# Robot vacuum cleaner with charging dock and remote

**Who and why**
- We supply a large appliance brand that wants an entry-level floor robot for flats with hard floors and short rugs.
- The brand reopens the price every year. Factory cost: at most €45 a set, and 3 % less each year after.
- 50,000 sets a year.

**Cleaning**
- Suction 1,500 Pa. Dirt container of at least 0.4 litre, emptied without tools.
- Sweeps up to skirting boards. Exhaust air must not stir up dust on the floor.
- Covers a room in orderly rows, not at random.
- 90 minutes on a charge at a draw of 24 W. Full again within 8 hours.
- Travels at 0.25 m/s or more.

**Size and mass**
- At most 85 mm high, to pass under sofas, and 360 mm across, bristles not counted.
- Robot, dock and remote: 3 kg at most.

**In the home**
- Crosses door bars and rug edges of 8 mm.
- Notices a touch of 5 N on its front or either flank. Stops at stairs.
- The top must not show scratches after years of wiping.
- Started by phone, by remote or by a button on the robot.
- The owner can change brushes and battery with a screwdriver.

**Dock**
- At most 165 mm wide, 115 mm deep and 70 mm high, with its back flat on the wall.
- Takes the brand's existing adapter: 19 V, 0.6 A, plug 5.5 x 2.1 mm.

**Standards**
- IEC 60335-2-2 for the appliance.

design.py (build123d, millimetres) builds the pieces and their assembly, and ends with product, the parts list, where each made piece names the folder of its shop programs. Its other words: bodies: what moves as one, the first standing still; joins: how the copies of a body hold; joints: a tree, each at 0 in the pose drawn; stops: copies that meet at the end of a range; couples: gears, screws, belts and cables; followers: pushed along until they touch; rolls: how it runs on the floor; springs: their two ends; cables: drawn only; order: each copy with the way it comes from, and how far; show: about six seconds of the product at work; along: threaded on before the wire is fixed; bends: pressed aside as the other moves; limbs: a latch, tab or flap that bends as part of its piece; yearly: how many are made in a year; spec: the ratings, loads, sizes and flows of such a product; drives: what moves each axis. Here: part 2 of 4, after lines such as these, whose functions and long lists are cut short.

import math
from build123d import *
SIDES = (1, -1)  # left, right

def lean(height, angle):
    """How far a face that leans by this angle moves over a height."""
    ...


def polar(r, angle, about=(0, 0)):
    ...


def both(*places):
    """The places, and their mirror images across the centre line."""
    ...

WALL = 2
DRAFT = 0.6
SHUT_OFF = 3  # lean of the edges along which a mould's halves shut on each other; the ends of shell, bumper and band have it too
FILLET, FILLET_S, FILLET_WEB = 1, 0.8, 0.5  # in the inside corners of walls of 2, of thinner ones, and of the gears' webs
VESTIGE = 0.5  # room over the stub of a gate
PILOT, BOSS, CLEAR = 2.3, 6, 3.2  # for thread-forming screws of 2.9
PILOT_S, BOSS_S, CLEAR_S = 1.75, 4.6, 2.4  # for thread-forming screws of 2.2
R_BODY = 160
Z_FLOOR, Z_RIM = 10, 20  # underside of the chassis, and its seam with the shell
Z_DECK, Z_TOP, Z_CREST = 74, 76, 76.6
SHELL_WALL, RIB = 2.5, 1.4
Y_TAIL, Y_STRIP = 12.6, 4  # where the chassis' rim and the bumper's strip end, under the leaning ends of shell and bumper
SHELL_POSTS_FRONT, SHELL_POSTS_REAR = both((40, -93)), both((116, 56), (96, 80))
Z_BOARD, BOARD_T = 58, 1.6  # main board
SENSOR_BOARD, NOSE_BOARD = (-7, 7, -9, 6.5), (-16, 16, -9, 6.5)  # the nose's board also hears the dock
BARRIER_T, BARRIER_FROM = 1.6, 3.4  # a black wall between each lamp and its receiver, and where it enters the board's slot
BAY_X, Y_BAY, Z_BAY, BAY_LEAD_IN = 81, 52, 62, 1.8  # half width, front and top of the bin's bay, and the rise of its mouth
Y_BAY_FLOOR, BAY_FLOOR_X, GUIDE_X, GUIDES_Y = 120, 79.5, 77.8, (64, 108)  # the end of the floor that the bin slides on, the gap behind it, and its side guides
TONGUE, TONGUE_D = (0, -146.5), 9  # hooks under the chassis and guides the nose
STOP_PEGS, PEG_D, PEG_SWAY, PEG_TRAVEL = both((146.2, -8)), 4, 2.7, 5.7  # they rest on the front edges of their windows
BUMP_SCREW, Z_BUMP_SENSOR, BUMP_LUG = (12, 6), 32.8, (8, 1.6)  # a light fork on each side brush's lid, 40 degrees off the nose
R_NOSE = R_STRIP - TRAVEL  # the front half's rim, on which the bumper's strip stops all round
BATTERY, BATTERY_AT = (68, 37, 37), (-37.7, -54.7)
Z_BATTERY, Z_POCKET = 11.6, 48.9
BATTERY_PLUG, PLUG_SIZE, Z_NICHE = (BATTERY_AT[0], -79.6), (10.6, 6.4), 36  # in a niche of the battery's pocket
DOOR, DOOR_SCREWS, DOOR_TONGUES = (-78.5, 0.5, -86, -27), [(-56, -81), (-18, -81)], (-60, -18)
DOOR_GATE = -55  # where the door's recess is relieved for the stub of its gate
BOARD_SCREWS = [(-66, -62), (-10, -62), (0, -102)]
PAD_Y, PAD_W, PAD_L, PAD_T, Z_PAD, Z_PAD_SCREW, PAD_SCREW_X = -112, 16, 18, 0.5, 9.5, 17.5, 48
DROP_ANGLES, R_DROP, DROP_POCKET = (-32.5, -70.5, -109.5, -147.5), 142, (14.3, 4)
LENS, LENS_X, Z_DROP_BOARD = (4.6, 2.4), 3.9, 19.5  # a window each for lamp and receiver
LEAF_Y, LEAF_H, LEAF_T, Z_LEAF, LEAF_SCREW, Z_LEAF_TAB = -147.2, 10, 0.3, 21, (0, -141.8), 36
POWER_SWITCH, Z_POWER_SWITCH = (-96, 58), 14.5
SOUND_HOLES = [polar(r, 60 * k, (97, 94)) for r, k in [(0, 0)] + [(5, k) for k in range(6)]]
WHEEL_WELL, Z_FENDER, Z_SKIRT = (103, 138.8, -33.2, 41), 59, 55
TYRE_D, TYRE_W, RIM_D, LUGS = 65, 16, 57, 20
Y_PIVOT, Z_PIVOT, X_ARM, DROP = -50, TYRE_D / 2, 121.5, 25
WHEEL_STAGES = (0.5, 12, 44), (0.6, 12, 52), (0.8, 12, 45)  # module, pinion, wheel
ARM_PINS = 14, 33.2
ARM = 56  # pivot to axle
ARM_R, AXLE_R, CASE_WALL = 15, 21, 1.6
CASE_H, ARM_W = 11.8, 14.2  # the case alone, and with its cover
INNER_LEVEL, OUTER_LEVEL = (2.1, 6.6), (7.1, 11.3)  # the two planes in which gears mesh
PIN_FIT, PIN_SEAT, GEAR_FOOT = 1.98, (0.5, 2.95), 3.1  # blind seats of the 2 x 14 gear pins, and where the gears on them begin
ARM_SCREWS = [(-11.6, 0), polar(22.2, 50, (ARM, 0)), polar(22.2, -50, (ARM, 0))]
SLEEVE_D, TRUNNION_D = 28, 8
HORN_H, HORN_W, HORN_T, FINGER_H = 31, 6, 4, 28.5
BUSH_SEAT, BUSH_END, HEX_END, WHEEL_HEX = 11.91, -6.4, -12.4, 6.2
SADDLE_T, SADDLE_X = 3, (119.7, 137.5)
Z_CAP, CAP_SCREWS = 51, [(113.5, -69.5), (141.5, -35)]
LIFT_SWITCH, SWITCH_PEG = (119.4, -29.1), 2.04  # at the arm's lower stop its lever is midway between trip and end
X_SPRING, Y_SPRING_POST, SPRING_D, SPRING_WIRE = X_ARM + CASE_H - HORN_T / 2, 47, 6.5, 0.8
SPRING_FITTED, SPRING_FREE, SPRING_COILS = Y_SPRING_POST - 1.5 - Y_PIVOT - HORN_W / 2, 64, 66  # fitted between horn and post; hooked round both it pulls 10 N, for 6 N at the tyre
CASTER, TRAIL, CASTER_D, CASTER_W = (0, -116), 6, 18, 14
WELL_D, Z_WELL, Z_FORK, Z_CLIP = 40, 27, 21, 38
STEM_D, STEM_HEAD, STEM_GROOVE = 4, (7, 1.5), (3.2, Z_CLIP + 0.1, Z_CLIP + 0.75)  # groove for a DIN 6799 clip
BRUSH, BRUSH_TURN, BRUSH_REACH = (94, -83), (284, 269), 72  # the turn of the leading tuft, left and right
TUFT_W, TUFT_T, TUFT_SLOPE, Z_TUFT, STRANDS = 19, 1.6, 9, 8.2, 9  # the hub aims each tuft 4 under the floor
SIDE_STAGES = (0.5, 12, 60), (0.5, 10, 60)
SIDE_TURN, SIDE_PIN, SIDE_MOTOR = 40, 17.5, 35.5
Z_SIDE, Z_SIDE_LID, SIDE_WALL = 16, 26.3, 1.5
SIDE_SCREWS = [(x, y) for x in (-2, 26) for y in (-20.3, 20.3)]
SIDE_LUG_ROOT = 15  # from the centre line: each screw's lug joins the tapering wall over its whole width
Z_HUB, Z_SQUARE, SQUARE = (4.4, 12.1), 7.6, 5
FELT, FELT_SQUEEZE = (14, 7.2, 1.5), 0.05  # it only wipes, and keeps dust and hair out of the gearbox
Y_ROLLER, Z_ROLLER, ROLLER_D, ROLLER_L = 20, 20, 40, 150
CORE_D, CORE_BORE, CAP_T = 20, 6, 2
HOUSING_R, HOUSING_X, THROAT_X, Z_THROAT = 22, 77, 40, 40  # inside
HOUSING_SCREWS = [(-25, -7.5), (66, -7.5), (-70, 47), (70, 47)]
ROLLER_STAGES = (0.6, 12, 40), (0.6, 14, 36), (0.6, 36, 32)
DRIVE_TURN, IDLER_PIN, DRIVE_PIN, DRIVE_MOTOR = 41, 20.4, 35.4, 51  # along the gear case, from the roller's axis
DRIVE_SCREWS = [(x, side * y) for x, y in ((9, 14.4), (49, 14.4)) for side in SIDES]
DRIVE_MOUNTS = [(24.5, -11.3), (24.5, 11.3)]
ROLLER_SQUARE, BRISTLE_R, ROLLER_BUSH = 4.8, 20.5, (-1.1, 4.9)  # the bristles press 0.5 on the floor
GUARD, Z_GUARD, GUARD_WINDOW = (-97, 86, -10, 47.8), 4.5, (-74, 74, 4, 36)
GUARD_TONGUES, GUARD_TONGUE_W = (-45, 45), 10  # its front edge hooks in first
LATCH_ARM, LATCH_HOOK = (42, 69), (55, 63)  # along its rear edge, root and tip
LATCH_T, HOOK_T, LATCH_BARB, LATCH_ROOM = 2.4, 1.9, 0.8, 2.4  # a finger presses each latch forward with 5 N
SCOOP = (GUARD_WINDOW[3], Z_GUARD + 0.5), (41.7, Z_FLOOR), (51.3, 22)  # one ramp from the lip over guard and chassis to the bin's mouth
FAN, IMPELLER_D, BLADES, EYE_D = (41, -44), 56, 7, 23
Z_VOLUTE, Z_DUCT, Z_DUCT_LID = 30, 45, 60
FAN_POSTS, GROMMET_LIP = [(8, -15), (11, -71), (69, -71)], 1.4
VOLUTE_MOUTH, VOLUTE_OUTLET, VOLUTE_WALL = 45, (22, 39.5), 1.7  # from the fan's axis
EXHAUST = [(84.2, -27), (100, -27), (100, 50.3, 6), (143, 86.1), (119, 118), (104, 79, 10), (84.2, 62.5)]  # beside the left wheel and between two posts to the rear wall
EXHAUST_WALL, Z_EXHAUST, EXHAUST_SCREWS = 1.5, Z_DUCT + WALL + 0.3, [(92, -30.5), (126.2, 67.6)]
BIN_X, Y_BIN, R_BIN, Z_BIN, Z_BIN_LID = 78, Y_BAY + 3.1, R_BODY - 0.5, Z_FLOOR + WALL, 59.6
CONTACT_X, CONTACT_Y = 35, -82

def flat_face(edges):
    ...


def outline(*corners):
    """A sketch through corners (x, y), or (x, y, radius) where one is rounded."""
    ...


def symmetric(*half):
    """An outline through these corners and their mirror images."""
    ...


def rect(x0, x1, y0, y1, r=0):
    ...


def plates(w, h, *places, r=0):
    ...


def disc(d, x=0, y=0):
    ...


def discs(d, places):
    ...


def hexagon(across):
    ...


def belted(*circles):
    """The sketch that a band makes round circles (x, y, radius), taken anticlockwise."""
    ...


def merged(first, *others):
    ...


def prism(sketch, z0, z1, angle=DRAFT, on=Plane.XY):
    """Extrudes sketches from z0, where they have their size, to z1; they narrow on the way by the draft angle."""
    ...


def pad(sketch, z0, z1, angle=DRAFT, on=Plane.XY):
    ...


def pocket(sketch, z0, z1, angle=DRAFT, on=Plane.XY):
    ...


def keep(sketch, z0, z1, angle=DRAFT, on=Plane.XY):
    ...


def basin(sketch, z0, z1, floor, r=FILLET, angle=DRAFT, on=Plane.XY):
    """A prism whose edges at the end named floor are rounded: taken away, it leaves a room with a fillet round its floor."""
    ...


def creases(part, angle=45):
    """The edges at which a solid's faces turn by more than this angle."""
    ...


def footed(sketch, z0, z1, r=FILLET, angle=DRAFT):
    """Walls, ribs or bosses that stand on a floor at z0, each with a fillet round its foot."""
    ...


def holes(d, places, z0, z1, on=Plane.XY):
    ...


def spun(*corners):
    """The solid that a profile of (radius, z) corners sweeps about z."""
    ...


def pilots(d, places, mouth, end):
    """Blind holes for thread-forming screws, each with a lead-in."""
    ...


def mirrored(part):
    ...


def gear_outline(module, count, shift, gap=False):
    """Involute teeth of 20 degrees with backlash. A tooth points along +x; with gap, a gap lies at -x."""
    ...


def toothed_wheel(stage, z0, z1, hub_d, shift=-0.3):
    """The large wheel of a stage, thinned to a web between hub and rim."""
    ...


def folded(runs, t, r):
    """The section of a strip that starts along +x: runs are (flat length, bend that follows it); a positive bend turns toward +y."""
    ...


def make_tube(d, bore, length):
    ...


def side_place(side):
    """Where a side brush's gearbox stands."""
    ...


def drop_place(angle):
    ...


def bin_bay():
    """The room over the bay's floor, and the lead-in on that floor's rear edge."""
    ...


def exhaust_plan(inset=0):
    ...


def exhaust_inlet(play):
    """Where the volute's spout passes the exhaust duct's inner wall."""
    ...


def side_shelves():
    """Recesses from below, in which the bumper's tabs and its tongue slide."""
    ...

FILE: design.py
def make_chassis():
    top = Z_FLOOR + WALL
    niche = plates(PLUG_SIZE[0] + 5, 12, (BATTERY_PLUG[0], BATTERY_PLUG[1] + 1.6), r=1)[0]
    pocket_w, pocket_l = BATTERY[0] + 1.4, BATTERY[1] + 1.4
    posts = SHELL_POSTS_FRONT + SHELL_POSTS_REAR
    side_screws = [tuple((side_place(side) * Pos(x, y)).position)[:2] for side in SIDES for x, y in SIDE_SCREWS]
    pad_screws = both((PAD_SCREW_X, PAD_Y))
    with BuildPart() as nose:
        add(spun((0, Z_FLOOR), (R_NOSE - 2, Z_FLOOR), (R_NOSE - 0.1, top), (R_NOSE, Z_RIM), (0, Z_RIM)))
        keep(rect(-200, 200, -200, Y_TAIL + 0.4), Z_FLOOR, Z_RIM, 0)
    with BuildPart() as tail:
        add(spun((0, Z_FLOOR), (R_BODY - 10, Z_FLOOR), (R_BODY - 0.1, Z_RIM - 2.5), (R_BODY, Z_RIM), (0, Z_RIM)))
        keep(rect(-200, 200, Y_TAIL, 200), Z_RIM, Z_FLOOR)
    with BuildPart() as front_room:
        add(spun((0, top), (R_NOSE - 3, top), (R_NOSE - 2, top + 1), (R_NOSE - 1.9, Z_RIM), (0, Z_RIM)))
        keep(rect(-200, 200, -200, Y_TAIL + 3.4), top, Z_RIM, 0)
    with BuildPart() as room:
        add(spun((0, top), (R_BODY - 10.7, top, 3 * FILLET), (R_BODY - 2.1, Z_RIM - 1.5), (R_BODY - WALL, Z_RIM), (0, Z_RIM)))
        keep(rect(-200, 200, Y_TAIL + WALL, 200), Z_RIM, top)
        add(front_room.part)
        pocket([rect(side * 139.4, side * 169.4, -26, Y_TAIL + WALL) for side in SIDES] + [rect(-TONGUE_D / 2 - 2.2, TONGUE_D / 2 + 2.2, -R_BODY, CASTER[1] - WELL_D / 2)], top, Z_RIM)
    with BuildPart() as bay_walls:
        add(footed([rect(side * (BAY_X - 0.5), side * (BAY_X + WALL + 0.6), Y_BAY - WALL - 0.2, 150) for side in SIDES], top, Z_BAY - 0.4))
        add(spun((0, Z_FLOOR + 1), (R_BODY - 10.5, Z_FLOOR + 1), (R_BODY - 3, Z_RIM - 2.5), (R_BODY - 3.6, Z_BAY), (0, Z_BAY)), mode=Mode.INTERSECT)
    with BuildPart() as skirt:  # stands inside the shell's rim, and locates it
        add(spun((R_BODY - 5.1, Z_RIM - 3.6, 2 * FILLET), (R_BODY - 6.6, Z_RIM - 5.2), (R_BODY - 2.7, Z_RIM - 2.5), (R_BODY - 3.1, Z_SKIRT), (R_BODY - 4.6, Z_SKIRT)))
        keep([rect(side * (BAY_X + 1), side * 200, Y_TAIL + 2.4, 200) for side in SIDES], Z_FLOOR, Z_SKIRT)
        pocket(exhaust_plan(-0.1), Z_RIM, Z_SKIRT, -DRAFT)
    with BuildPart() as ribs:
        add(footed(merged(*plates(2 * R_BODY, RIB, (92 - R_BODY, 80), (0, 104)), *plates(RIB, 80, (-116, 96))), top, Z_RIM))
        add(footed(exhaust_plan(-0.9), top, Z_RIM))  # the exhaust duct stands on this wall
        add(basin(exhaust_plan(EXHAUST_WALL + 0.1), top, Z_RIM, top, FILLET, -DRAFT), mode=Mode.SUBTRACT)
        add(spun((0, top), (R_BODY - 9.5, top), (R_BODY - 4, Z_RIM - 3.5), (R_BODY - 4, Z_RIM), (0, Z_RIM)), mode=Mode.INTERSECT)
    with BuildPart() as scoop:
        (y0, z0), (y1, z1) = SCOOP[1:]
        pad(outline((y0 + 0.3, z0), (y0 + 0.3, z0 + 0.5), (y1, z1), (Y_BAY + 1, z1), (Y_BAY + 1, z0)), -THROAT_X, THROAT_X, 0, Plane.YZ)
        keep(rect(-THROAT_X, THROAT_X, 0, 100), z0, z1)
    with BuildPart() as scoop_core:
        pad(outline((y0 + 2.2, z0), (Y_BAY - WALL, z0), (Y_BAY - WALL - 0.1, z0 + 6.2, 0.6), (Y_BAY - WALL - 1.1, z0 + 6.2, 0.6)), -THROAT_X, THROAT_X, 0, Plane.YZ)
        keep(rect(WALL - THROAT_X, THROAT_X - WALL, 0, 100), z0, z1)
    with BuildPart() as bearings:  # they stand back from the bumper's strip
        add([saddles(top, Z_PIVOT), mirrored(saddles(top, Z_PIVOT))])
        pocket(disc(2 * R_BODY) - disc(2 * R_NOSE - WALL), top, Z_RIM, 0)
    inner, outer, front, back = WHEEL_WELL
    with BuildPart() as fender:
        add(footed(outline((inner - 2.6, front), (inner + 3, front), (inner + 3, -24), (outer + 2.6, -24), (outer + 2.6, back + 2.6, 4.4), (inner - 2.6, back + 2.6, 4.4)), top, Z_FENDER))
        pocket(rect(inner, outer, 2 * front, back, 2), top, Z_FENDER, -DRAFT)

    with BuildPart() as chassis:
        add([nose.part, tail.part])
        add(room.part, mode=Mode.SUBTRACT)
        # Bay of the bin
        add([bay_walls.part, skirt.part, ribs.part])
        pad(rect(-BAY_X - 1, BAY_X + 1, Y_BAY - WALL, Y_BAY + 2 * FILLET), top, Z_RIM)
        add(footed([rect(side * (THROAT_X + 4), side * (BAY_X + 1), Y_BAY - WALL, Y_BAY) for side in SIDES], top, Z_RIM))  # the cleaning head stands between these feet
        pocket(rect(0.1 - THROAT_X, THROAT_X - 0.1, Y_ROLLER, Y_ROLLER + HOUSING_R + 1.5), Z_FLOOR, top, 0)
        add(scoop.part)
        add(bin_bay() + [scoop_core.part], mode=Mode.SUBTRACT)
        pad([rect(x - RIB / 2, x + RIB / 2, Y_BAY - 1, Y_BIN + 0.1) for x in (-68, 68)], top, Z_RIM)  # stop the bin
        pad([outline((s * GUIDE_X, y), (s * (BAY_X + 0.6), y), (s * (BAY_X + 0.6), y + 7), (s * GUIDE_X, y + 0.6)) for y in GUIDES_Y for s in SIDES], top, Z_RIM)  # lead it in at 30 degrees
        # Walls round the wheels, and ribs on the floor
        add([fender.part, mirrored(fender.part)])
        web = symmetric((4.1, back + 1), (4.1, back + 2.6), (2.1, back + 2.6, FILLET), (2.1, Y_SPRING_POST))  # ties the spring's post to the fender
        pad([Pos(side * X_SPRING, 0) * web for side in SIDES], top, Z_FENDER - 2)
        add(footed([rect(1 - inner, 5, -21, -21 + RIB)] + plates(RIB, 31, *both((82, -46.5))), top, top + 3, FILLET, 0))
        pad(rect(EXHAUST[0][0], EXHAUST[0][0] + EXHAUST_WALL, *exhaust_inlet(0.2)), Z_RIM, Z_VOLUTE - 0.3)  # closes the exhaust duct under the volute's spout
        # Ears for the bumper's pegs, and a black pocket for each drop sensor, with a wall down to the windows between lamp and receiver
        pad([outline((s * 145, -23), (s * 147, -23), (s * 152.1, -12, 4), (s * 152.1, Y_TAIL + 0.4), (s * 145, Y_TAIL + 0.4)) for s in SIDES], Z_RIM - WALL, Z_RIM, 0)
        (w, d), half = DROP_POCKET, BARRIER_T / 2 - 0.1
        for place in [drop_place(angle) for angle in DROP_ANGLES]:
            add(footed(place * plates(w + 2.8, d + 2.8, (0, 0), r=1.4)[0], top, Z_RIM, FILLET_S))
            pocket([place * plates(w, d, (0, 0))[0], place * plates(w + 0.8, 1.8, (0, 0))[0]], top, Z_RIM, -DRAFT)  # relieved for the stubs of the lenses' gates
            with BuildPart():
                pad(place * rect(-half, half, -d / 2 - 0.5, d / 2 + 0.5), top, Z_RIM)
                pocket(place * rect(-1, 1, d / 2 - 1.1, d), Z_DROP_BOARD - BARRIER_FROM, Z_RIM, -DRAFT)  # the board's slot straddles it here
            pocket([place * window for window in plates(LENS[0] + 0.1, LENS[1] + 0.1, *both((LENS_X, 0)), r=0.8)], Z_FLOOR, top, 0)
        # Domes that open downward: battery, caster, brushes, power switch, screw wells
        add(footed(rect(DOOR[0] - 1.5, DOOR[1] + 1.5, DOOR[2] - 1.5, DOOR[3] + 1.5, 4), top, Z_BATTERY + WALL, FILLET, 0))
        add(footed(plates(pocket_w + 2 * WALL, pocket_l + 2 * WALL, BATTERY_AT, r=3.5), Z_BATTERY + WALL, Z_POCKET + WALL))
        pad(plates(PLUG_SIZE[0] + 5 + 2 * WALL, 12, (BATTERY_PLUG[0], BATTERY_PLUG[1] + 1.6 - WALL), r=3), top, Z_NICHE + WALL)
        add(footed(disc(WELL_D + 2 * WALL, *CASTER), top, Z_WELL + WALL))
        add(footed(discs(28, both(BRUSH)), top, Z_SIDE, FILLET, 20))
        add(footed(plates(16.5, 21, POWER_SWITCH, r=2), top, Z_POWER_SWITCH + 1.6))
        add(footed(discs(10.8, posts), top, Z_BOARD))
        pad(discs(10.4, DOOR_SCREWS), top, Z_BATTERY + 4, 0)
        # Bosses, saddles and posts
        add(footed(disc(9, *CASTER), Z_WELL + WALL, Z_CLIP))
        pad(discs(BOSS_S + 0.4, DOOR_SCREWS), top, Z_RIM + 1)
        pad(discs(BOSS_S + 0.4, BOARD_SCREWS[:2]), Z_POCKET + WALL, Z_BOARD)
        pad(disc(BOSS_S + 0.6, *BOARD_SCREWS[2]), Z_WELL + WALL, Z_BOARD)
        pad(discs(BOSS_S + 0.3, side_screws), top, Z_SIDE_LID - WALL)
        pad([Rot(0, 0, math.degrees(math.atan2(y, x))) * rect(R_NOSE - 3.4, R_NOSE - 1, -1.6, 1.6) for x, y in side_screws if y < -110], top, Z_RIM)  # tie two of them to the rim
        pad(discs(BOSS + 0.4, EXHAUST_SCREWS), top, Z_RIM)
        pad(discs(BOSS_S + 0.2, HOUSING_SCREWS), top, Z_ROLLER)
        pad(discs(BOSS_S + 0.2, pad_screws), top, Z_PAD_SCREW)
        add(footed(discs(BOSS + 0.4, both(CAP_SCREWS[0])), top, Z_PIVOT, FILLET_S))
        pad(discs(BOSS + 0.4, both(CAP_SCREWS[1])), top, Z_PIVOT)
        add(footed(discs(BOSS + 0.4, FAN_POSTS), top, Z_VOLUTE - GROMMET_LIP))
        pad(discs(4, FAN_POSTS), Z_VOLUTE - GROMMET_LIP, Z_VOLUTE + 1.5 + GROMMET_LIP - 0.2, 0)
        pad(merged(disc(BOSS + 0.4, *LEAF_SCREW), rect(-6, 6, LEAF_Y - 0.1, LEAF_Y + 2.3), rect(-1, 1, LEAF_Y + 1, LEAF_SCREW[1])), Z_RIM, Z_LEAF_TAB - 1.5)
        pad(disc(BOSS, *LEAF_SCREW), Z_LEAF_TAB - 1.5, Z_LEAF_TAB, 0)
        add(bearings.part)
        add(footed(plates(4.2, 17, *both((X_SPRING, Y_SPRING_POST + 6.5))), top, Z_PIVOT + HORN_H - 1))
        pad(discs(3, both((X_SPRING, Y_SPRING_POST))), Z_PIVOT + HORN_H - 1, Z_PIVOT + HORN_H + 2, 0)  # the springs hook over these
        # Rooms from below
        pocket(merged(rect(*DOOR, 3), *plates(2 * VESTIGE, 6, (DOOR[1], DOOR_GATE))), Z_FLOOR, Z_BATTERY, 0)
        add(basin(plates(pocket_w, pocket_l, BATTERY_AT, r=1.5), Z_BATTERY, Z_POCKET, Z_POCKET, FILLET_S), mode=Mode.SUBTRACT)
        pocket(niche, Z_BATTERY, Z_NICHE)
        add(basin(disc(WELL_D, *CASTER), Z_FLOOR, Z_WELL, Z_WELL), mode=Mode.SUBTRACT)
        pad(disc(8, *CASTER), Z_WELL, Z_WELL - 0.9, 0)
        add(basin(discs(25, both(BRUSH)), Z_FLOOR, Z_SIDE - WALL, Z_SIDE - WALL, FILLET, 20), mode=Mode.SUBTRACT)
        add(basin(plates(12.5, 17, POWER_SWITCH, r=1), Z_FLOOR, Z_POWER_SWITCH, Z_POWER_SWITCH, FILLET_S), mode=Mode.SUBTRACT)
        pocket(discs(7.2, posts), Z_FLOOR, Z_BOARD - WALL)
        pocket(discs(7.4, DOOR_SCREWS), Z_BATTERY, Z_BATTERY + WALL, 0)
        add(side_shelves(), mode=Mode.SUBTRACT)
        # Openings
        for side in SIDES:
            well = [(inner, front, 2), (X_ARM - 0.2, front), (X_ARM - 0.2, -47), (135.95, -47), (135.95, -31), (outer, -28), (outer, back, 2), (inner, back, 2)]
            pocket(outline(*[(side * c[0], *c[1:]) for c in well]), Z_FLOOR, top, 0)
        x0, x1, y0, y1 = -HOUSING_X - WALL - ARM_W - 2.6, HOUSING_X + 6, Y_ROLLER - HOUSING_R, Y_ROLLER + HOUSING_R
        pocket(rect(x0, x1, y0, y1, 1), Z_FLOOR, top, 0)
        pocket(rect(HOUSING_X + WALL, x1, y0, y1, 1), top, top + FILLET, 0)
        pocket([rect(x - GUARD_TONGUE_W / 2 - 0.3, x + GUARD_TONGUE_W / 2 + 0.3, GUARD[2] - 0.2, y0 - 2.6) for x in GUARD_TONGUES], Z_FLOOR, top, 0)
        pocket([rect(s * (LATCH_HOOK[0] - 0.5), s * (LATCH_HOOK[1] + 0.5), y1 + WALL, GUARD[3] + 0.2) for s in SIDES], Z_FLOOR, top, 0)
        pocket(rect(-BAY_FLOOR_X, BAY_FLOOR_X, Y_BAY_FLOOR, 200), Z_FLOOR, top, 0)
        pocket(plates(PAD_W + 0.6, PAD_L + 0.6, *both((CONTACT_X, PAD_Y))), Z_FLOOR, top, 0)
        pocket(plates(8.5, 13.5, POWER_SWITCH), Z_FLOOR, Z_RIM, 0)  # cut-out of a 15 x 10.5 rocker switch
        pocket(plates(11, 5, *[(x, DOOR[3] - 2.5) for x in DOOR_TONGUES]), Z_FLOOR, Z_RIM, 0)
        pocket(plates(PLUG_SIZE[0] + 0.3, PLUG_SIZE[1] + 0.3, BATTERY_PLUG), Z_NICHE, Z_NICHE + WALL, 0)  # panel cut-out of a JST SM connector
        pocket(plates(PEG_D + 2 * PEG_SWAY, PEG_D + PEG_TRAVEL, *[(x, y + PEG_TRAVEL / 2) for x, y in STOP_PEGS], r=1.8), Z_RIM - WALL, Z_RIM, 0)
        holes(11.2, both(BRUSH), Z_FLOOR, Z_SIDE)
        holes(STEM_D + 0.2, [CASTER], Z_FLOOR, Z_CLIP)
        holes(2.4, SOUND_HOLES, Z_FLOOR, top)
        holes(CLEAR, posts, Z_BOARD - WALL, Z_BOARD)
        pilots(PILOT_S, DOOR_SCREWS, Z_BATTERY + WALL, Z_RIM - 0.8)
        pilots(PILOT_S, BOARD_SCREWS[:2], Z_BOARD, Z_POCKET + 1.2)
        pilots(PILOT_S, BOARD_SCREWS[2:], Z_BOARD, Z_BOARD - 19)
        pilots(PILOT_S, side_screws, Z_SIDE_LID - WALL, top)
        pilots(PILOT_S, HOUSING_SCREWS, Z_ROLLER, top)
        pilots(PILOT_S, EXHAUST_SCREWS, Z_RIM, top)
        pilots(PILOT_S, pad_screws, Z_PAD_SCREW, top - 1.1)
        pilots(PILOT_S, FAN_POSTS, Z_VOLUTE + 1.5 + GROMMET_LIP - 0.2, top + 1)
        pilots(PILOT, both(*CAP_SCREWS), Z_PIVOT, top)
        pilots(PILOT, [LEAF_SCREW], Z_LEAF_TAB, Z_RIM)
    return chassis.part


def make_battery_door():
    x0, x1, y0, y1 = DOOR
    ledge = Z_BATTERY + WALL
    with BuildPart() as door:
        pad(rect(x0 + 0.2, x1 - 0.2, y0 + 0.2, y1 - 0.2, 3), Z_FLOOR, Z_BATTERY, 0)
        pad(discs(7, DOOR_SCREWS), Z_BATTERY, ledge, 0)
        for x in DOOR_TONGUES:
            pad(outline((y1 - 1.8, Z_BATTERY), (y1 - 0.3, Z_BATTERY), (y1 - 0.3, ledge + 0.1), (y1 + 1.6, ledge + 0.1), (y1 + 1.6, ledge + 1.2), (y1 - 1.7, ledge + 1.5)), x - 5, x + 5, 0, Plane.YZ)
        holes(4.8, DOOR_SCREWS, Z_FLOOR, ledge - 1.5)
        holes(CLEAR_S, DOOR_SCREWS, Z_FLOOR, ledge)
    return door.part


PAD_BEND = 0.5
PAD_RUNS = [(4, 90), (PAD_W - 2 * (PAD_BEND + PAD_T), 90), (Z_PAD_SCREW - Z_PAD - 2 * PAD_BEND - PAD_T, -90), (8, 0)]  # inner leg, face, outer leg, flange


def make_charging_pad():
    """The left pad; its face looks down, and its flange takes the screw and the lead."""
    with BuildPart() as plate:
        pad([Pos(-PAD_W / 2, PAD_RUNS[0][0] + PAD_BEND + PAD_T) * Rot(0, 0, -90) * f for f in folded(PAD_RUNS, PAD_T, PAD_BEND)], -PAD_L / 2, PAD_L / 2, 0, Plane.XZ)
        holes(CLEAR_S, [(PAD_SCREW_X - CONTACT_X, 0)], 0, 20)
    return plate.part


LEAF_BEND, LEAF_STEM, LEAF_ARM = 0.9, 8, [(6.5, -2), (39.5, 35), (4, 0)]
LEAF_FREE = 12  # degrees that each arm is bent further forward than it sits: 2 N on the bumper at rest, 2.9 N pressed in
LEAF_TAB = [(Z_LEAF_TAB - Z_LEAF - LEAF_H - LEAF_BEND, 90), (9, 0)]


def make_leaf_spring():
    """T-shaped: two arms press the bumper forward, the stem is bent back under its screw."""
    with BuildPart() as leaf:
        arm = folded(LEAF_ARM, LEAF_T, LEAF_BEND)
        pad([Pos(0, LEAF_Y - LEAF_T) * f for f in arm], Z_LEAF, Z_LEAF + LEAF_H, 0)
        mirror(about=Plane.YZ)
        stem = Plane((0, LEAF_Y - LEAF_T, Z_LEAF + LEAF_H), x_dir=(0, 0, 1), z_dir=(-1, 0, 0))
        pad(folded(LEAF_TAB, LEAF_T, LEAF_BEND), -LEAF_STEM / 2, LEAF_STEM / 2, 0, stem)
        holes(CLEAR, [LEAF_SCREW], Z_LEAF_TAB - 1, Z_LEAF_TAB + 1)
    return leaf.part


def make_drop_lens():
    top = Z_FLOOR + WALL
    with BuildPart() as lens:
        pad(plates(*LENS, (0, 0), r=0.8), Z_FLOOR, top, 0)
        pad(plates(LENS[0] + 1.5, LENS[1] + 1.4, (0, 0), r=0.4), top, Z_DROP_BOARD - SENSOR_BOARD[3], 0)  # the board stands on this flange
    return lens.part


def arm_plan(inset=0):
    return belted((0, 0, ARM_R - inset), (ARM, 0, AXLE_R - inset))


def arm_case(hand):
    """The gear case that is also the swing arm; its horn stands up on either hand."""
    with BuildPart() as case:
        pad(arm_plan(), CASE_H, 0)
        add(basin(arm_plan(CASE_WALL), CASE_H, CASE_WALL, CASE_WALL, FILLET_S), mode=Mode.SUBTRACT)
        pad(disc(BOSS_S + 0.2, *ARM_SCREWS[0]), CASE_WALL, CASE_H)
        pad(discs(BOSS_S, ARM_SCREWS[1:]), CASE_H, 0)
        pad(discs(4.4, [(x, 0) for x in ARM_PINS]), CASE_WALL, PIN_SEAT[1], 0)
        pad(disc(SLEEVE_D), 0, -5)  # inboard trunnion, round the motor
        add(basin(disc(24.6), 0, -5, 0, FILLET_S, -DRAFT), mode=Mode.SUBTRACT)
        add(footed(disc(15.6, ARM), 0, BUSH_END, FILLET_S))
        horn = outline((-HORN_W / 2, hand * 14.4), (HORN_W / 2, hand * 14.4), (HORN_W / 2, hand * (HORN_H + 3.2), 2.9), (-HORN_W / 2, hand * (HORN_H + 3.2), 2.9))
        pad(horn, CASE_H, CASE_H - HORN_T)
        pad(outline((0.6, hand * 14.4), (HORN_W / 2, hand * 14.4), (HORN_W / 2, hand * FINGER_H), (0.6, hand * FINGER_H)), CASE_H, 0.6)  # works the lift switch
        holes(2, [(0, hand * HORN_H)], 0, CASE_H)
        holes(BUSH_SEAT, [(ARM, 0)], BUSH_END, CASE_WALL)  # the sintered bush lies between gear and wheel
        holes(6.3, [(0, 0)], 0, CASE_WALL)
        holes(2.2, [(0, 8.5), (0, -8.5)], 0, CASE_WALL)
        holes(PIN_FIT, [(x, 0) for x in ARM_PINS], *PIN_SEAT)
        pilots(PILOT_S, ARM_SCREWS, CASE_H, CASE_WALL)
    return case.part


def make_left_arm():
    return arm_case(1)


def make_right_arm():
    return arm_case(-1)


def lapped_lip(plan, screws, z):
    """A lip under a cover that laps the case's seam, broken at the screw bosses."""
    pad(plan(CASE_WALL + 0.1) - plan(CASE_WALL + 1.1) - discs(BOSS_S + 2.4, screws), z, z - 0.4, 0)


def pin_caps(places):
    """Blind bores in a cover, which shut the gear pins in."""
    pad(discs(4.4, places), ARM_W, ARM_W + 1.1, 10)
    holes(2.05, places, OUTER_LEVEL[1], ARM_W + 0.45)


def make_arm_cover():
    with BuildPart() as cover:
        pad(merged(arm_plan(), *discs(BOSS_S + 0.4, ARM_SCREWS[1:])), CASE_H, ARM_W, 0)
        lapped_lip(arm_plan, ARM_SCREWS, CASE_H)
        pad(disc(10.4, ARM), ARM_W, ARM_W + VESTIGE + 1.6, 10)
        pad(disc(TRUNNION_D) - disc(4), ARM_W, ARM_W + 3, 0)  # outboard trunnion
        holes(7.2, [(ARM, 0)], CASE_H, ARM_W + 0.2 + VESTIGE)
        pin_caps([(x, 0) for x in ARM_PINS])
        holes(CLEAR_S, ARM_SCREWS, CASE_H, ARM_W)
    return cover.part


def make_first_gear():
    with BuildPart() as gear:
        toothed_wheel(WHEEL_STAGES[0], GEAR_FOOT, INNER_LEVEL[1], 9)
        pad(gear_outline(*WHEEL_STAGES[1][:2], 0.3), INNER_LEVEL[1], CASE_H - 0.2, 0)
        holes(2.1, [(0, 0)], 0, CASE_H)
    return gear.part


def make_second_gear():
    with BuildPart() as gear:
        toothed_wheel(WHEEL_STAGES[1], *OUTER_LEVEL, 13)
        pad(gear_outline(*WHEEL_STAGES[2][:2], 0.3), OUTER_LEVEL[0], GEAR_FOOT, 0)
        pad(disc(4.4), OUTER_LEVEL[1], CASE_H - 0.2, 0)
        holes(2.1, [(0, 0)], 0, CASE_H)
    return gear.part


def make_axle_gear():
    """The last wheel, in one with the axle."""
    with BuildPart() as gear:
        toothed_wheel(WHEEL_STAGES[2], *INNER_LEVEL, 10)
        add(spun((0, BUSH_END - 0.2), (3.7, BUSH_END - 0.2), (3.92, BUSH_END + 0.1), (3.92, CASE_WALL + 0.15), (5, CASE_WALL + 0.15), (5, INNER_LEVEL[1]), (4.5, INNER_LEVEL[1]),
                 (4.4, CASE_H - 0.2), (3.5, CASE_H - 0.2), (3.5, ARM_W - 0.3), (3.2, ARM_W), (0, ARM_W)))
        pad(hexagon(WHEEL_HEX), BUSH_END - 0.2, HEX_END)
        pocket(disc(4.4), ARM_W, -2)
        pilots(PILOT, [(0, 0)], HEX_END, -3.6)
    return gear.part


def make_wheel():
    back, front, r = -1 - TYRE_W, -1, RIM_D / 2
    with BuildPart() as wheel:
        add(spun((3.2, back), (r + 1.2, back), (r + 1.2, back + 1), (r + 0.1, back + 1), (r - 0.1, front), (r - 1.7, front), (r - 1.9, back + 1.8, FILLET_S), (5.4, back + 1.8, FILLET_S),
                 (5.3, BUSH_END - 0.4), (0, BUSH_END - 0.4), (0, HEX_END - WALL), (3.1, HEX_END - WALL)))
        add(footed([Rot(0, 0, 60 * k + 30) * rect(5, r - 1.2, -0.65, 0.65) for k in range(6)], back + 1.8, BUSH_END - 1.2, FILLET_S))
        pad([Rot(0, 0, 36 * k) * rect(r - 0.6, r + 0.9, -0.8, 0.8) for k in range(10)], back + 1, front - 3)  # key the tyre
        pocket(hexagon(WHEEL_HEX + 0.1), BUSH_END - 0.4, HEX_END)
        holes(CLEAR, [(0, 0)], back, front)
    return wheel.part


def make_tyre():
    """Moulded onto the wheel: two rows of lugs, staggered either side of a running rib."""
    back, front, r = -TYRE_W, -1, TYRE_D / 2
    middle = (back + front) / 2
    with BuildPart() as tyre:
        add(spun((RIM_D / 2 - 0.5, back), (r - 0.7, back), (r - 0.1, back + 0.6), (r, middle), (r - 0.1, front - 0.6), (r - 0.7, front), (RIM_D / 2 - 0.5, front)))
        add(make_wheel(), mode=Mode.SUBTRACT)
        for stagger, z0, z1 in ((0, middle + 1, front), (0.5, middle - 1, back)):
            pocket([Rot(0, 0, 360 / LUGS * (k + stagger + 0.25)) * outline((r - 1.7, -1.7), (r + 0.5, -2.3), (r + 0.5, 2.3), (r - 1.7, 1.7)) for k in range(LUGS)], z0, z1, -1)
    return tyre.part


def saddles(z0, z1):
    """The two walls in which an arm's trunnions lie, from z0 to the pivot's height z1."""
    with BuildPart() as walls:
        pad([rect(SADDLE_X[0] - SADDLE_T / 2, SADDLE_X[0] + SADDLE_T / 2, Y_PIVOT - 16.3, Y_PIVOT + 16.3), rect(SADDLE_X[1] - SADDLE_T / 2, SADDLE_X[1] + SADDLE_T / 2, Y_PIVOT - 6.2, Y_PIVOT + 9)], z0, z1)
        add(footed(rect(SADDLE_X[0] - SADDLE_T / 2, SADDLE_X[0], Y_PIVOT - 15, Y_PIVOT + 15), z0, (z0 + z1) / 2))  # on the side away from the arm
        for x, d in zip(SADDLE_X, (SLEEVE_D, TRUNNION_D)):
            holes(d + 0.2, [(Y_PIVOT, Z_PIVOT)], x - SADDLE_T, x + SADDLE_T, Plane.YZ)
    return walls.part


def make_left_pivot_cap():
    """Closes the left arm's bearings; the ends of its slot stop the horn."""
    drop, (x, y) = math.radians(DROP), LIFT_SWITCH
    rear = HORN_W / 2 / math.cos(drop) + (Z_CAP + WALL - Z_PIVOT) * math.tan(drop)
    with BuildPart() as cap:
        pad(outline((108.5, -74.5, 4), (119, -74.5, 4), (139.3, -57, 2), (146.5, -39, 4), (146.5, -27, 4), (108.5, -27, 4)), Z_CAP, Z_CAP + WALL, 0)
        add(saddles(Z_CAP, Z_PIVOT))
        pad(discs(9, CAP_SCREWS), Z_CAP, Z_PIVOT)
        pad(discs(SWITCH_PEG, [(x - 3.25, y), (x + 3.25, y)]), Z_CAP + WALL, Z_CAP + WALL + 3, 0)  # pegs for the lift switch
        pocket(discs(6.2, CAP_SCREWS), Z_CAP + WALL, Z_PIVOT + WALL)
        holes(CLEAR, CAP_SCREWS, Z_PIVOT, Z_CAP)
        pocket(rect(X_ARM, X_ARM + CASE_H + 0.6, Y_PIVOT - HORN_W / 2, Y_PIVOT + rear), Z_CAP, Z_CAP + WALL, 0)
    return cap.part


def make_right_pivot_cap():
    return mirrored(make_left_pivot_cap())


def make_wheel_spring():
    return make_tube(SPRING_D, SPRING_D - 2 * SPRING_WIRE, SPRING_FITTED)


def make_caster_fork():
    axle = (TRAIL, CASTER_D / 2)
    with BuildPart() as fork:
        add(spun((0, Z_FORK), (WELL_D / 2 - 2, Z_FORK), (WELL_D / 2 - 2, Z_FORK + WALL), (4, Z_FORK + WALL, FILLET), (4, Z_WELL - 1), (0, Z_WELL - 1)))
        with BuildPart():  # two ears, whose ramps lift the roller onto a sill of 10 mm
            add(footed(plates(2.6, 30, *both((CASTER_W / 2 + 1.5, -0.5))), Z_FORK, 2))
            keep(disc(WELL_D - 4), 0, Z_FORK, 0)
            keep(belted((*axle, 4), (12, Z_FORK, 2), (-13, Z_FORK, 2), (-13, 13.5, 2), (-1, 5, 2)), -20, 20, 0, Plane.YZ)
        holes(STEM_D - 0.04, [(0, 0)], Z_FORK, Z_WELL)
        holes(1.96, [axle], -20, 20, Plane.YZ)
    return fork.part


def make_caster_roller():
    r, w = CASTER_D / 2, CASTER_W / 2
    with BuildPart() as roller:
        add(spun((1.1, -w), (2.6, -w), (2.8, -1, FILLET), (r - 3.4, -1, FILLET), (r - 3.2, -w), (r - 2, -w), (r, -1.5, 14), (r, 1.5), (r - 2, w), (r - 3.2, w), (r - 3.4, 1, FILLET), (2.8, 1, FILLET), (2.6, w), (1.1, w)))
    return roller.part


def stem_profile():
    top, r, (head, high) = Z_CLIP + 2.4, STEM_D / 2, STEM_HEAD
    return [(0, Z_FORK - high), (head / 2 - 0.3, Z_FORK - high), (head / 2, Z_FORK - high + 0.3), (head / 2, Z_FORK), (r, Z_FORK), (r, top - 0.4), (r - 0.4, top), (0, top)]


def make_caster_stem():
    with BuildPart() as stem:
        add(spun(*stem_profile()))
        pocket(disc(2 * STEM_D) - disc(STEM_GROOVE[0]), *STEM_GROOVE[1:], 0)
    return stem.part


def side_plan(inset=0):
    return belted((0, 0, 17.7 - inset), (SIDE_PIN, 0, 17.6 - inset), (SIDE_MOTOR, 0, 13.5 - inset), (SIDE_PIN, 0, 17.6 - inset))


def side_lugs():
    return [outline((x - 2.8, math.copysign(SIDE_LUG_ROOT, y)), (x + 2.8, math.copysign(SIDE_LUG_ROOT, y)),
                    (x + 2.8, y + math.copysign(2.8, y), 2.7), (x - 2.8, y + math.copysign(2.8, y), 2.7)) for x, y in SIDE_SCREWS]


def make_side_case():
    floor = Z_SIDE + SIDE_WALL
    with BuildPart() as case:
        pad(side_plan(), Z_SIDE_LID, Z_SIDE)
        pad(side_lugs(), Z_SIDE_LID, Z_SIDE_LID - WALL)
        add(basin(side_plan(SIDE_WALL), Z_SIDE_LID, floor, floor, FILLET_S), mode=Mode.SUBTRACT)
        pad(disc(11), Z_SIDE, Z_HUB[1] + FELT[2] - FELT_SQUEEZE, 0)
        pad([disc(10), disc(4.4, SIDE_PIN)], floor, floor + 0.4, 0)
        pocket(disc(7.15), floor + 0.4, Z_HUB[1], -DRAFT)
        pad(disc(4.4, SIDE_PIN), Z_SIDE, Z_SIDE - SIDE_WALL - 0.8, 0)
        holes(PIN_FIT, [(SIDE_PIN, 0)], Z_SIDE - SIDE_WALL, Z_SIDE_LID)
        holes(CLEAR_S, SIDE_SCREWS, Z_SIDE, Z_SIDE_LID)
    return case.part


def make_side_lid():
    top = Z_SIDE_LID + SIDE_WALL
    with BuildPart() as lid:
        pad(merged(side_plan(), *side_lugs()), Z_SIDE_LID, top, 0)
        pad(side_plan(SIDE_WALL + 0.1) - side_plan(SIDE_WALL + 1.1), Z_SIDE_LID, Z_SIDE_LID - 1, 0)
        pad(disc(6), Z_SIDE_LID, Z_SIDE_LID - 1.7, 0)
        pad(disc(4.4, SIDE_PIN), Z_SIDE_LID, Z_SIDE_LID - 2.15, 0)
        pad(disc(4.4), top, top + VESTIGE, 10)
        (x, y), half = BUMP_SCREW, BUMP_LUG[0] / 2 + 0.1
        pad(discs(BOSS_S, [(x, y), (x, -y)]), top, Z_BUMP_SENSOR)  # the light fork takes the outer boss, on either hand
        pad(plates(2 * half + 2.6, RIB, (x, y + 7), (x, -y - 7)), top, Z_BUMP_SENSOR + BUMP_LUG[1])  # and its lug lies in the notch of this rib
        pocket(plates(2 * half, 40, (x, 0)), Z_BUMP_SENSOR, Z_BUMP_SENSOR + BUMP_LUG[1], 0)
        pilots(PILOT_S, [(x, y), (x, -y)], Z_BUMP_SENSOR, top - 0.3)
        holes(3.15, [(0, 0)], Z_SIDE, top - 1)
        holes(2, [(0, 0)], Z_SIDE, top - 1 + VESTIGE)
        holes(2.05, [(SIDE_PIN, 0)], Z_SIDE, top - 1)
        holes(6.3, [(SIDE_MOTOR, 0)], Z_SIDE_LID, top)
        holes(2.2, [(SIDE_MOTOR, -8.5), (SIDE_MOTOR, 8.5)], Z_SIDE_LID, top)
        holes(CLEAR_S, SIDE_SCREWS, Z_SIDE_LID, top)
    return lid.part


def make_side_gear():
    low = Z_SIDE + WALL
    with BuildPart() as gear:
        pad(gear_outline(*SIDE_STAGES[0][::2], -0.3, gap=True), low + 3.6, low + 6, 0)
        pad(gear_outline(*SIDE_STAGES[1][:2], 0.4), low + 3.6, low, 0)
        holes(2.1, [(0, 0)], low, Z_SIDE_LID)
    return gear.part


def make_brush_gear():
    """The output wheel, in one with the brush's spindle."""
    low = Z_SIDE + WALL
    with BuildPart() as gear:
        toothed_wheel(SIDE_STAGES[1], low, low + 3.1, 10, -0.4)
        add(spun((0, Z_HUB[1]), (3.2, Z_HUB[1]), (3.5, Z_HUB[1] + 0.3), (3.5, low + 1), (1.55, low + 1), (1.5, Z_SIDE_LID), (1.2, Z_SIDE_LID + 0.3), (0, Z_SIDE_LID + 0.3)))
        pad(plates(SQUARE, SQUARE, (0, 0), r=1), Z_HUB[1], Z_SQUARE)
        pilots(PILOT_S, [(0, 0)], Z_SQUARE, low + 1.4)
    return gear.part


TUFT_PLANE = Plane(Location((0, 0, Z_TUFT), (0, TUFT_SLOPE, 0)))
TUFT_ROOT, TUFT_FREE = 10, 24


def tuft_layer(low, high, half=12):
    """A layer that follows a tuft's middle line: down the hub's slope, then out to the floor."""
    line = [(r, Z_TUFT - r * math.tan(math.radians(TUFT_SLOPE))) for r in (TUFT_ROOT - 1, TUFT_FREE)] + [(BRUSH_REACH, TUFT_T / 2 + 0.02)]
    return prism(outline(*[(r, z + low) for r, z in line], *[(r, z + high) for r, z in line[::-1]]), -half, half, 0, Plane.XZ)[0]


def make_tuft():
    """A bundle of nylon bristles that fans out from its root, as the floor bends it."""
    root, free, pitch = TUFT_ROOT, TUFT_FREE, TUFT_W / STRANDS
    tips = []
    for k in range(STRANDS):
        y = -TUFT_W / 2 + pitch * k
        tips += [(BRUSH_REACH, y + 0.25), (BRUSH_REACH, y + pitch - 0.25), (free + 16, (y + pitch) * 0.45)]
    with BuildPart() as tuft:
        add(tuft_layer(-TUFT_T / 2, TUFT_T / 2))
        keep(outline((root, -1.5), (free, -1.5), *tips[:-1], (free, 1.5), (root, 1.5)), -1, Z_FLOOR, 0)
    return tuft.part

def hub_body():
    low, high = Z_HUB
    with BuildPart() as hub:
        add(spun((0, low + 1.8), (2.4, low + 1.8), (2.5, low), (8.9, low), (9, Z_TUFT + 1.2), (4.9, Z_TUFT + 1.2), (4.8, high), (0, high)))
        arm = prism(outline((6, -4.5), (22, -2.8), (22, 2.8), (6, 4.5)), 0, 2, 12, TUFT_PLANE) + prism(outline((6, -4.5), (22, -2.8), (22, 2.8), (6, 4.5)), 0, -2, 12, TUFT_PLANE)
        add([Rot(0, 0, 120 * k) * half for k in range(3) for half in arm])
        pocket(disc(14.4) - disc(8.4), low, low + 3, 3)
        pocket(plates(SQUARE + 0.1, SQUARE + 0.1, (0, 0), r=1), high, Z_SQUARE)
        holes(CLEAR_S, [(0, 0)], low, high)
    return hub.part


def make_brush_hub():
    with BuildPart() as hub:
        add(hub_body())
        add([Rot(0, 0, 120 * k) * make_tuft() for k in range(3)], mode=Mode.SUBTRACT)
    return hub.part


def make_felt_washer():
    return make_tube(*FELT)


DRIVE_PLANE = Plane((-HOUSING_X - WALL, Y_ROLLER, Z_ROLLER), x_dir=(0, *polar(1, 180 - DRIVE_TURN)), z_dir=(-1, 0, 0))


def tunnel(r, x):
    """The arch over the roller."""
    with BuildPart() as solid:
        pad(disc(2 * r, Y_ROLLER, Z_ROLLER), -x, x, 0, Plane.YZ)
        keep(rect(-x, x, Y_ROLLER - r - 1, Y_ROLLER + r + 1), Z_ROLLER, Z_ROLLER + r + 1)
    return solid.part


def housing_room():
    """The roller's tunnel and the throat, both open below."""
    plan = rect(-HOUSING_X, HOUSING_X, Y_ROLLER - HOUSING_R, Y_ROLLER + HOUSING_R)
    with BuildPart() as room:
        add(tunnel(HOUSING_R, HOUSING_X))
        pad(plan, Z_ROLLER, Z_FLOOR, -DRAFT)
        fillet(creases(room.part).filter_by_position(Axis.Z, Z_FLOOR + 1, Z_TOP), FILLET)
        knee = THROAT_X + 0.2  # above the roller's axis the throat's sides lean more, as the mould's halves shut on each other there
        pad(symmetric((knee + lean(Z_ROLLER - Z_FLOOR, DRAFT), Z_FLOOR), (knee, Z_ROLLER), (knee - lean(Z_THROAT - Z_ROLLER, SHUT_OFF), Z_THROAT, FILLET)), -Y_ROLLER, -Y_BAY - 20, 0, Plane.XZ)
    return room.part


def housing_seats():
    """U-shaped seats in the end walls, for the gear case's boss and the bearing block."""
    right, left = (outline((Y_ROLLER - r - 0.3, 0), (Y_ROLLER + r + 0.3, 0), (Y_ROLLER + r, Z_ROLLER + r, r - 0.1), (Y_ROLLER - r, Z_ROLLER + r, r - 0.1)) for r in (8.7, 5))
    return prism(right, 1 - HOUSING_X, -HOUSING_X - 20, 0, Plane.YZ) + prism(left, HOUSING_X - 1, HOUSING_X + 20, 0, Plane.YZ)


def make_roller_housing():
    r, x, foot = HOUSING_R + WALL, HOUSING_X + WALL, Z_FLOOR + WALL
    with BuildPart() as housing:
        add(tunnel(r, x))
        pad(rect(-x, x, Y_ROLLER - r, Y_ROLLER + r), Z_ROLLER, foot)
        pad(rect(-THROAT_X - WALL, THROAT_X + WALL, Y_ROLLER, Y_BAY), Z_ROLLER, Z_THROAT + WALL)
        pad(rect(-THROAT_X - WALL, THROAT_X + WALL, Y_ROLLER, Y_BAY - WALL - 0.2), Z_ROLLER, foot)
        pad(plates(6, 7, *[(px, py - 0.8) for px, py in HOUSING_SCREWS[2:]]) + plates(6, 8, *[(px, py + 1) for px, py in HOUSING_SCREWS[:2]]), Z_ROLLER, Z_ROLLER + WALL, 0)
        with BuildPart() as ear:  # carries the gear case
            pad(outline((Y_ROLLER - r - 8, Z_ROLLER), (Y_ROLLER, Z_ROLLER), (Y_ROLLER, 44), (6, 50), (-1, 50), (Y_ROLLER - r - 7.7, 37)), -x, -x + 3, 0, Plane.YZ)
            keep(rect(-x, -x + 2.2, -30, 30), Z_ROLLER, 60)
        add([housing_room(), *housing_seats()], mode=Mode.SUBTRACT)
        holes(CLEAR_S, HOUSING_SCREWS, Z_ROLLER, Z_ROLLER + WALL)
        holes(CLEAR_S, DRIVE_MOUNTS, 1, -3, DRIVE_PLANE)
    return housing.part


def drive_plan(inset=0):
    return belted((0, 0, 12.8 - inset), (DRIVE_PIN, 0, 15 - inset), (DRIVE_MOTOR, 0, 13.4 - inset), (DRIVE_PIN, 0, 15 - inset))


def make_drive_case():
    pins = [(IDLER_PIN, 0), (DRIVE_PIN, 0)]
    with BuildPart() as case:
        pad(drive_plan(), CASE_H, 0)
        add(basin(drive_plan(CASE_WALL), CASE_H, CASE_WALL, CASE_WALL, FILLET_S), mode=Mode.SUBTRACT)
        pad(discs(BOSS_S, DRIVE_SCREWS), CASE_H, 0)
        pad(discs(BOSS_S + 0.6, DRIVE_MOUNTS), CASE_WALL, OUTER_LEVEL[0] - 0.5)
        pad(discs(4.4, pins), CASE_WALL, PIN_SEAT[1], 0)
        add(spun((0, -WALL), (8.4, -WALL), (8.5, 0), (9, CASE_WALL), (7.8, CASE_WALL, FILLET_S), (7.7, ROLLER_BUSH[1]), (0, ROLLER_BUSH[1])))
        holes(BUSH_SEAT, [(0, 0)], *ROLLER_BUSH)  # the sintered bush lies between a lip and the gear
        holes(9.6, [(0, 0)], -WALL, 0)
        holes(10.1, [(DRIVE_MOTOR, 0)], 0, CASE_WALL)
        holes(2.8, [(DRIVE_MOTOR, -8), (DRIVE_MOTOR, 8)], 0, CASE_WALL)
        holes(5.4, [(DRIVE_MOTOR, -8), (DRIVE_MOTOR, 8)], CASE_WALL - 0.1, CASE_WALL)
        holes(PIN_FIT, pins, *PIN_SEAT)
        pilots(PILOT_S, DRIVE_SCREWS, CASE_H, CASE_WALL)
        pilots(PILOT_S, DRIVE_MOUNTS, 0, 5.4)
    return case.part


def make_drive_cover():
    with BuildPart() as cover:
        pad(merged(drive_plan(), *discs(BOSS_S + 0.4, DRIVE_SCREWS)), CASE_H, ARM_W, 0)
        lapped_lip(drive_plan, DRIVE_SCREWS, CASE_H)
        pad(disc(6.6), ARM_W, ARM_W + VESTIGE, 10)
        pad(disc(4.4, IDLER_PIN), CASE_H, OUTER_LEVEL[1] + 0.2, 0)  # the idler's hub runs on it
        holes(4.2, [(0, 0)], CASE_H, ARM_W - 1.05 + VESTIGE)
        holes(4.2, [(DRIVE_MOTOR, 0)], CASE_H, ARM_W - 1.05)
        pin_caps([(IDLER_PIN, 0), (DRIVE_PIN, 0)])
        holes(CLEAR_S, DRIVE_SCREWS, CASE_H, ARM_W)
    return cover.part


def make_drive_gear():
    with BuildPart() as gear:
        toothed_wheel(ROLLER_STAGES[0], GEAR_FOOT, INNER_LEVEL[1], 10.4)
        pad(gear_outline(*ROLLER_STAGES[1][:2], 0.3), INNER_LEVEL[1], CASE_H - 0.2, 0)
        holes(2.1, [(0, 0)], 0, CASE_H)
    return gear.part


def make_idler():
    with BuildPart() as gear:
        toothed_wheel(ROLLER_STAGES[1], *OUTER_LEVEL, 6)
        add(spun((0, GEAR_FOOT), (2.1, GEAR_FOOT), (2.2, OUTER_LEVEL[1]), (0, OUTER_LEVEL[1])))
        holes(2.1, [(0, 0)], 0, CASE_H)
    return gear.part


def make_roller_gear():
    """The output wheel, with a square socket for the roller."""
    shoulder = ROLLER_BUSH[1] + 0.15
    with BuildPart() as gear:
        pad(gear_outline(*ROLLER_STAGES[2][::2], 0.3), OUTER_LEVEL[0], OUTER_LEVEL[1] - 0.3, 0)
        add(spun((0, -WALL), (4.2, -WALL), (4.42, 0.3 - WALL), (4.42, shoulder), (5.4, shoulder), (5.5, OUTER_LEVEL[0] + 1), (3.4, OUTER_LEVEL[0] + 1), (3.4, CASE_H - 0.2), (2, CASE_H - 0.2),
                 (2, ARM_W - 1.2), (0, ARM_W - 1.2)))
        pocket(plates(ROLLER_SQUARE + 0.3, ROLLER_SQUARE + 0.3, (0, 0), r=0.8), -WALL, OUTER_LEVEL[0] + 1.6)
    return gear.part


def groove(play=0):
    """The dovetail that holds a blade or a bristle strip in the roller's core."""
    return [(CORE_D / 2 - 1.6, 1 - play), (CORE_D / 2 - 4.4 + play, 2 - play), (CORE_D / 2 - 4.4 + play, play - 2), (CORE_D / 2 - 1.6, play - 1)]


def core_section():
    slot = outline(*groove(), (CORE_D, -1), (CORE_D, 1))
    return disc(CORE_D) - [Rot(0, 0, 90 * k) * slot for k in range(4)] - Rot(0, 0, 45) * plates(CORE_BORE, CORE_BORE, (0, 0))[0]


def blade_section():
    return outline(*groove(0.05), (CORE_D / 2 + 1, -0.95), (ROLLER_D / 2 - 0.5, -0.5), (ROLLER_D / 2 - 0.5, 0.5), (CORE_D / 2 + 1, 0.95))


def make_roller_core():
    with BuildPart() as core:
        pad(core_section(), CAP_T - ROLLER_L / 2, ROLLER_L / 2 - CAP_T, 0)
    return core.part


def make_roller_blade():
    with BuildPart() as blade:
        pad(blade_section(), CAP_T - ROLLER_L / 2, ROLLER_L / 2 - CAP_T, 0)
    return blade.part


def make_bristle_strip():
    half = ROLLER_L / 2 - CAP_T
    with BuildPart() as strip:
        pad(outline(*groove(0.05), (CORE_D / 2 + 1, -0.95), (BRISTLE_R, -1.8), (BRISTLE_R, 1.8), (CORE_D / 2 + 1, 0.95)), -half, half, 0)
        pocket([outline((CORE_D / 2 + 0.5, z - 1.4), (ROLLER_D, z + 0.3), (ROLLER_D, z + 0.4), (CORE_D / 2 + 0.5, z + 1.4)) for z in range(-66, 67, 6)], -3, 3, 0, Plane.XZ)
    return strip.part


def end_cap():
    """A flange with a rim that keeps hair off the bearing, on a square plug for the core."""
    add(spun((0, 0), (11.5, 0), (11.5, CAP_T + 0.8), (10.3, CAP_T + 0.8), (10.3, CAP_T), (0, CAP_T)))
    pad(Rot(0, 0, 45) * plates(CORE_BORE + 0.09, CORE_BORE + 0.09, (0, 0), r=0.6)[0], 0, -3, 0)
    pad(Rot(0, 0, 45) * plates(CORE_BORE + 0.09, CORE_BORE + 0.09, (0, 0), r=0.6)[0], -3, -10)


def make_drive_cap():
    """Its square is short, so that the roller can be swung out of the housing from below."""
    square = plates(ROLLER_SQUARE, ROLLER_SQUARE, (0, 0), r=0.8)
    with BuildPart() as cap:
        end_cap()
        pad(disc(6.8), CAP_T, CAP_T + 1.7, 0)
        pad(square, CAP_T + 1.7, CAP_T + 4.2, 0)
        pad(square, CAP_T + 4.2, CAP_T + 6.2, 12)
        pocket(disc(3.2), -10, CAP_T)
    return cap.part


def make_idle_cap():
    with BuildPart() as cap:
        end_cap()
        pad(disc(7), CAP_T, CAP_T + 0.4, 0)
        holes(2.96, [(0, 0)], -10, CAP_T + 1)
        pocket(disc(3.4), -10, -4)
    return cap.part


def make_bearing_block():
    """Lies in the housing's left seat, with its flange against the inside of the wall. The pin's head keeps it on the roller."""
    with BuildPart() as block:
        add(spun((1.6, 0), (7, 0), (7, 1.2), (4.9, 1.2), (4.9, 3.9), (1.6, 3.9)))
    return block.part


def latch_gaps():
    """They free the guard's two latches from its floor."""
    (root, tip), inner = LATCH_ARM, GUARD[3] - LATCH_T
    return (prism([rect(side * root, side * (tip + 1), inner - LATCH_ROOM, inner) for side in SIDES], Z_FLOOR, Z_GUARD)
            + prism([rect(side * tip, side * (tip + 1.8), inner - LATCH_ROOM, GUARD[3] + 4) for side in SIDES], Z_FLOOR, Z_GUARD, SHUT_OFF))


def guard_catches(z1):
    """The widths of the guard's tongues and of its hooks, from its rim up to z1."""
    tongues = [rect(x - GUARD_TONGUE_W / 2, x + GUARD_TONGUE_W / 2, GUARD[2] - 5, GUARD[2] + 3) for x in GUARD_TONGUES]
    return prism(tongues + [rect(side * LATCH_HOOK[0], side * LATCH_HOOK[1], GUARD[3] - 3, GUARD[3] + 3) for side in SIDES], Z_FLOOR, z1)


def latch_grips(proud=2.5):
    return [rect(side * (LATCH_HOOK[1] + 0.5), side * (LATCH_ARM[1] - 0.1), GUARD[3] - 1, GUARD[3] + proud) for side in SIDES]


def make_guard():
    """Closes the roller's chamber all round its window: a rib in front, two end walls up to the housing's, and the scoop behind."""
    x0, x1, y0, y1 = GUARD
    floor, ledge, front, back = Z_GUARD + 1.8, Z_FLOOR + WALL + 0.1, Y_ROLLER - HOUSING_R, Y_ROLLER + HOUSING_R
    end, (foot, crest, _) = HOUSING_X + 1.8, SCOOP
    with BuildPart() as catches:
        pad(outline((y0, Z_FLOOR), (y0 + 1.9, Z_FLOOR), (y0 + 1.8, ledge + 1.6), (y0 - 2.4, ledge + 1.2), (y0 - 2.4, ledge), (y0, ledge)), x0, x1, 0, Plane.YZ)
        pad(outline((y1 - HOOK_T, Z_FLOOR), (y1, Z_FLOOR), (y1, ledge), (y1 + LATCH_BARB, ledge), (y1 + LATCH_BARB, ledge + 0.5), (y1 - 0.5, ledge + 2.7), (y1 - HOOK_T + 0.2, ledge + 2.7)),
            x0, x1, 0, Plane.YZ)
        add(guard_catches(Z_RIM), mode=Mode.INTERSECT)
    with BuildPart() as guard:
        pad(rect(*GUARD, 2), Z_FLOOR, Z_GUARD)
        pocket(outline((y0 - 1, Z_GUARD - 1), (y0 + 7, Z_GUARD - 1), (y0 - 1, Z_FLOOR - 1)), -100, 100, 0, Plane.YZ)  # rides up on rugs
        with BuildPart(mode=Mode.SUBTRACT):
            add(basin(rect(x0 + WALL, x1 - WALL, y0 + WALL, y1 - WALL, 1), Z_FLOOR, floor, floor, FILLET_S))
            keep(outline((y0 + 6.3, floor), (y1, floor), (y1, Z_FLOOR), (y0 + 1.4, Z_FLOOR)), -100, 100, 0, Plane.YZ)
        pocket(rect(*GUARD_WINDOW[:3], crest[0], 3), Z_GUARD, Z_FLOOR, 0)
        pad(outline((foot[0], Z_GUARD), foot, crest, (back + 0.6, Z_FLOOR), (back + 0.65, floor, FILLET_S), (back + 1.6, floor), (back + 1.6, Z_GUARD)), 0.8 - end, end - 0.8, 0, Plane.YZ)
        add(footed(rect(-end, end, front - 1.5, front + 0.4), floor, Z_FLOOR, FILLET_S))
        add(footed([rect(side * HOUSING_X, side * end, front + 0.2, back - 0.2) for side in SIDES], floor, ledge - 0.2, FILLET_S))
        pad(rect(HOUSING_X + 0.1, end - 0.1, Y_ROLLER - 4.6, Y_ROLLER + 4.6), ledge - 0.2, Z_ROLLER - 5)  # holds the bearing block up
        holes(17.4, [(Y_ROLLER, Z_ROLLER)], -end - 1, 1 - HOUSING_X, Plane.YZ)  # round the gear case's boss
        pad([rect(side * (LATCH_ARM[0] - 4), side * (LATCH_ARM[1] + 0.5), y1 - LATCH_T - 0.1, y1 - 1) for side in SIDES], floor - 1, Z_FLOOR)
        add(latch_gaps(), mode=Mode.SUBTRACT)
        pad(latch_grips(), Z_GUARD + WALL, Z_GUARD, 0)  # the fingertip hooks behind these, and lifts the guard out
        pad(latch_grips(0.3), Z_GUARD + WALL, Z_FLOOR)
        add(catches.part)
    return guard.part


def lip_section():
    """Its front leans forward, and leads on to the guard's scoop."""
    return outline((0, 0), (7, 0), (7, -1), (0.9, -1), (-1.6, -4), (-2.6, -4))


def make_guard_lip():
    with BuildPart() as lip:
        pad(lip_section(), GUARD_WINDOW[0], GUARD_WINDOW[1], 0, Plane.YZ)
    return lip.part


def scroll(grow=0, mouth=VOLUTE_MOUTH):
    """The volute's room: three arcs of rising radius, then the outlet along +x."""
    c, tongue = VOLUTE_OUTLET[1] - 3 + grow, VOLUTE_OUTLET[0] - grow
    a, b = c - 6, c - 3
    start = math.degrees(math.asin(tongue / a))
    arcs = [((0, 0), a, start, -90), ((0, 3), b, -90, -180), ((3, 3), c, 180, 90)]
    edges = [Edge.make_three_point_arc(*[polar(r, t0 + (t1 - t0) * k / 2, at) for k in range(3)]) for at, r, t0, t1 in arcs]
    corners = [(3, c + 3), (mouth, c + 3), (mouth, tongue), polar(a, start)]
    return Pos(*FAN) * flat_face(edges + [Edge.make_line(p, q) for p, q in zip(corners, corners[1:])])
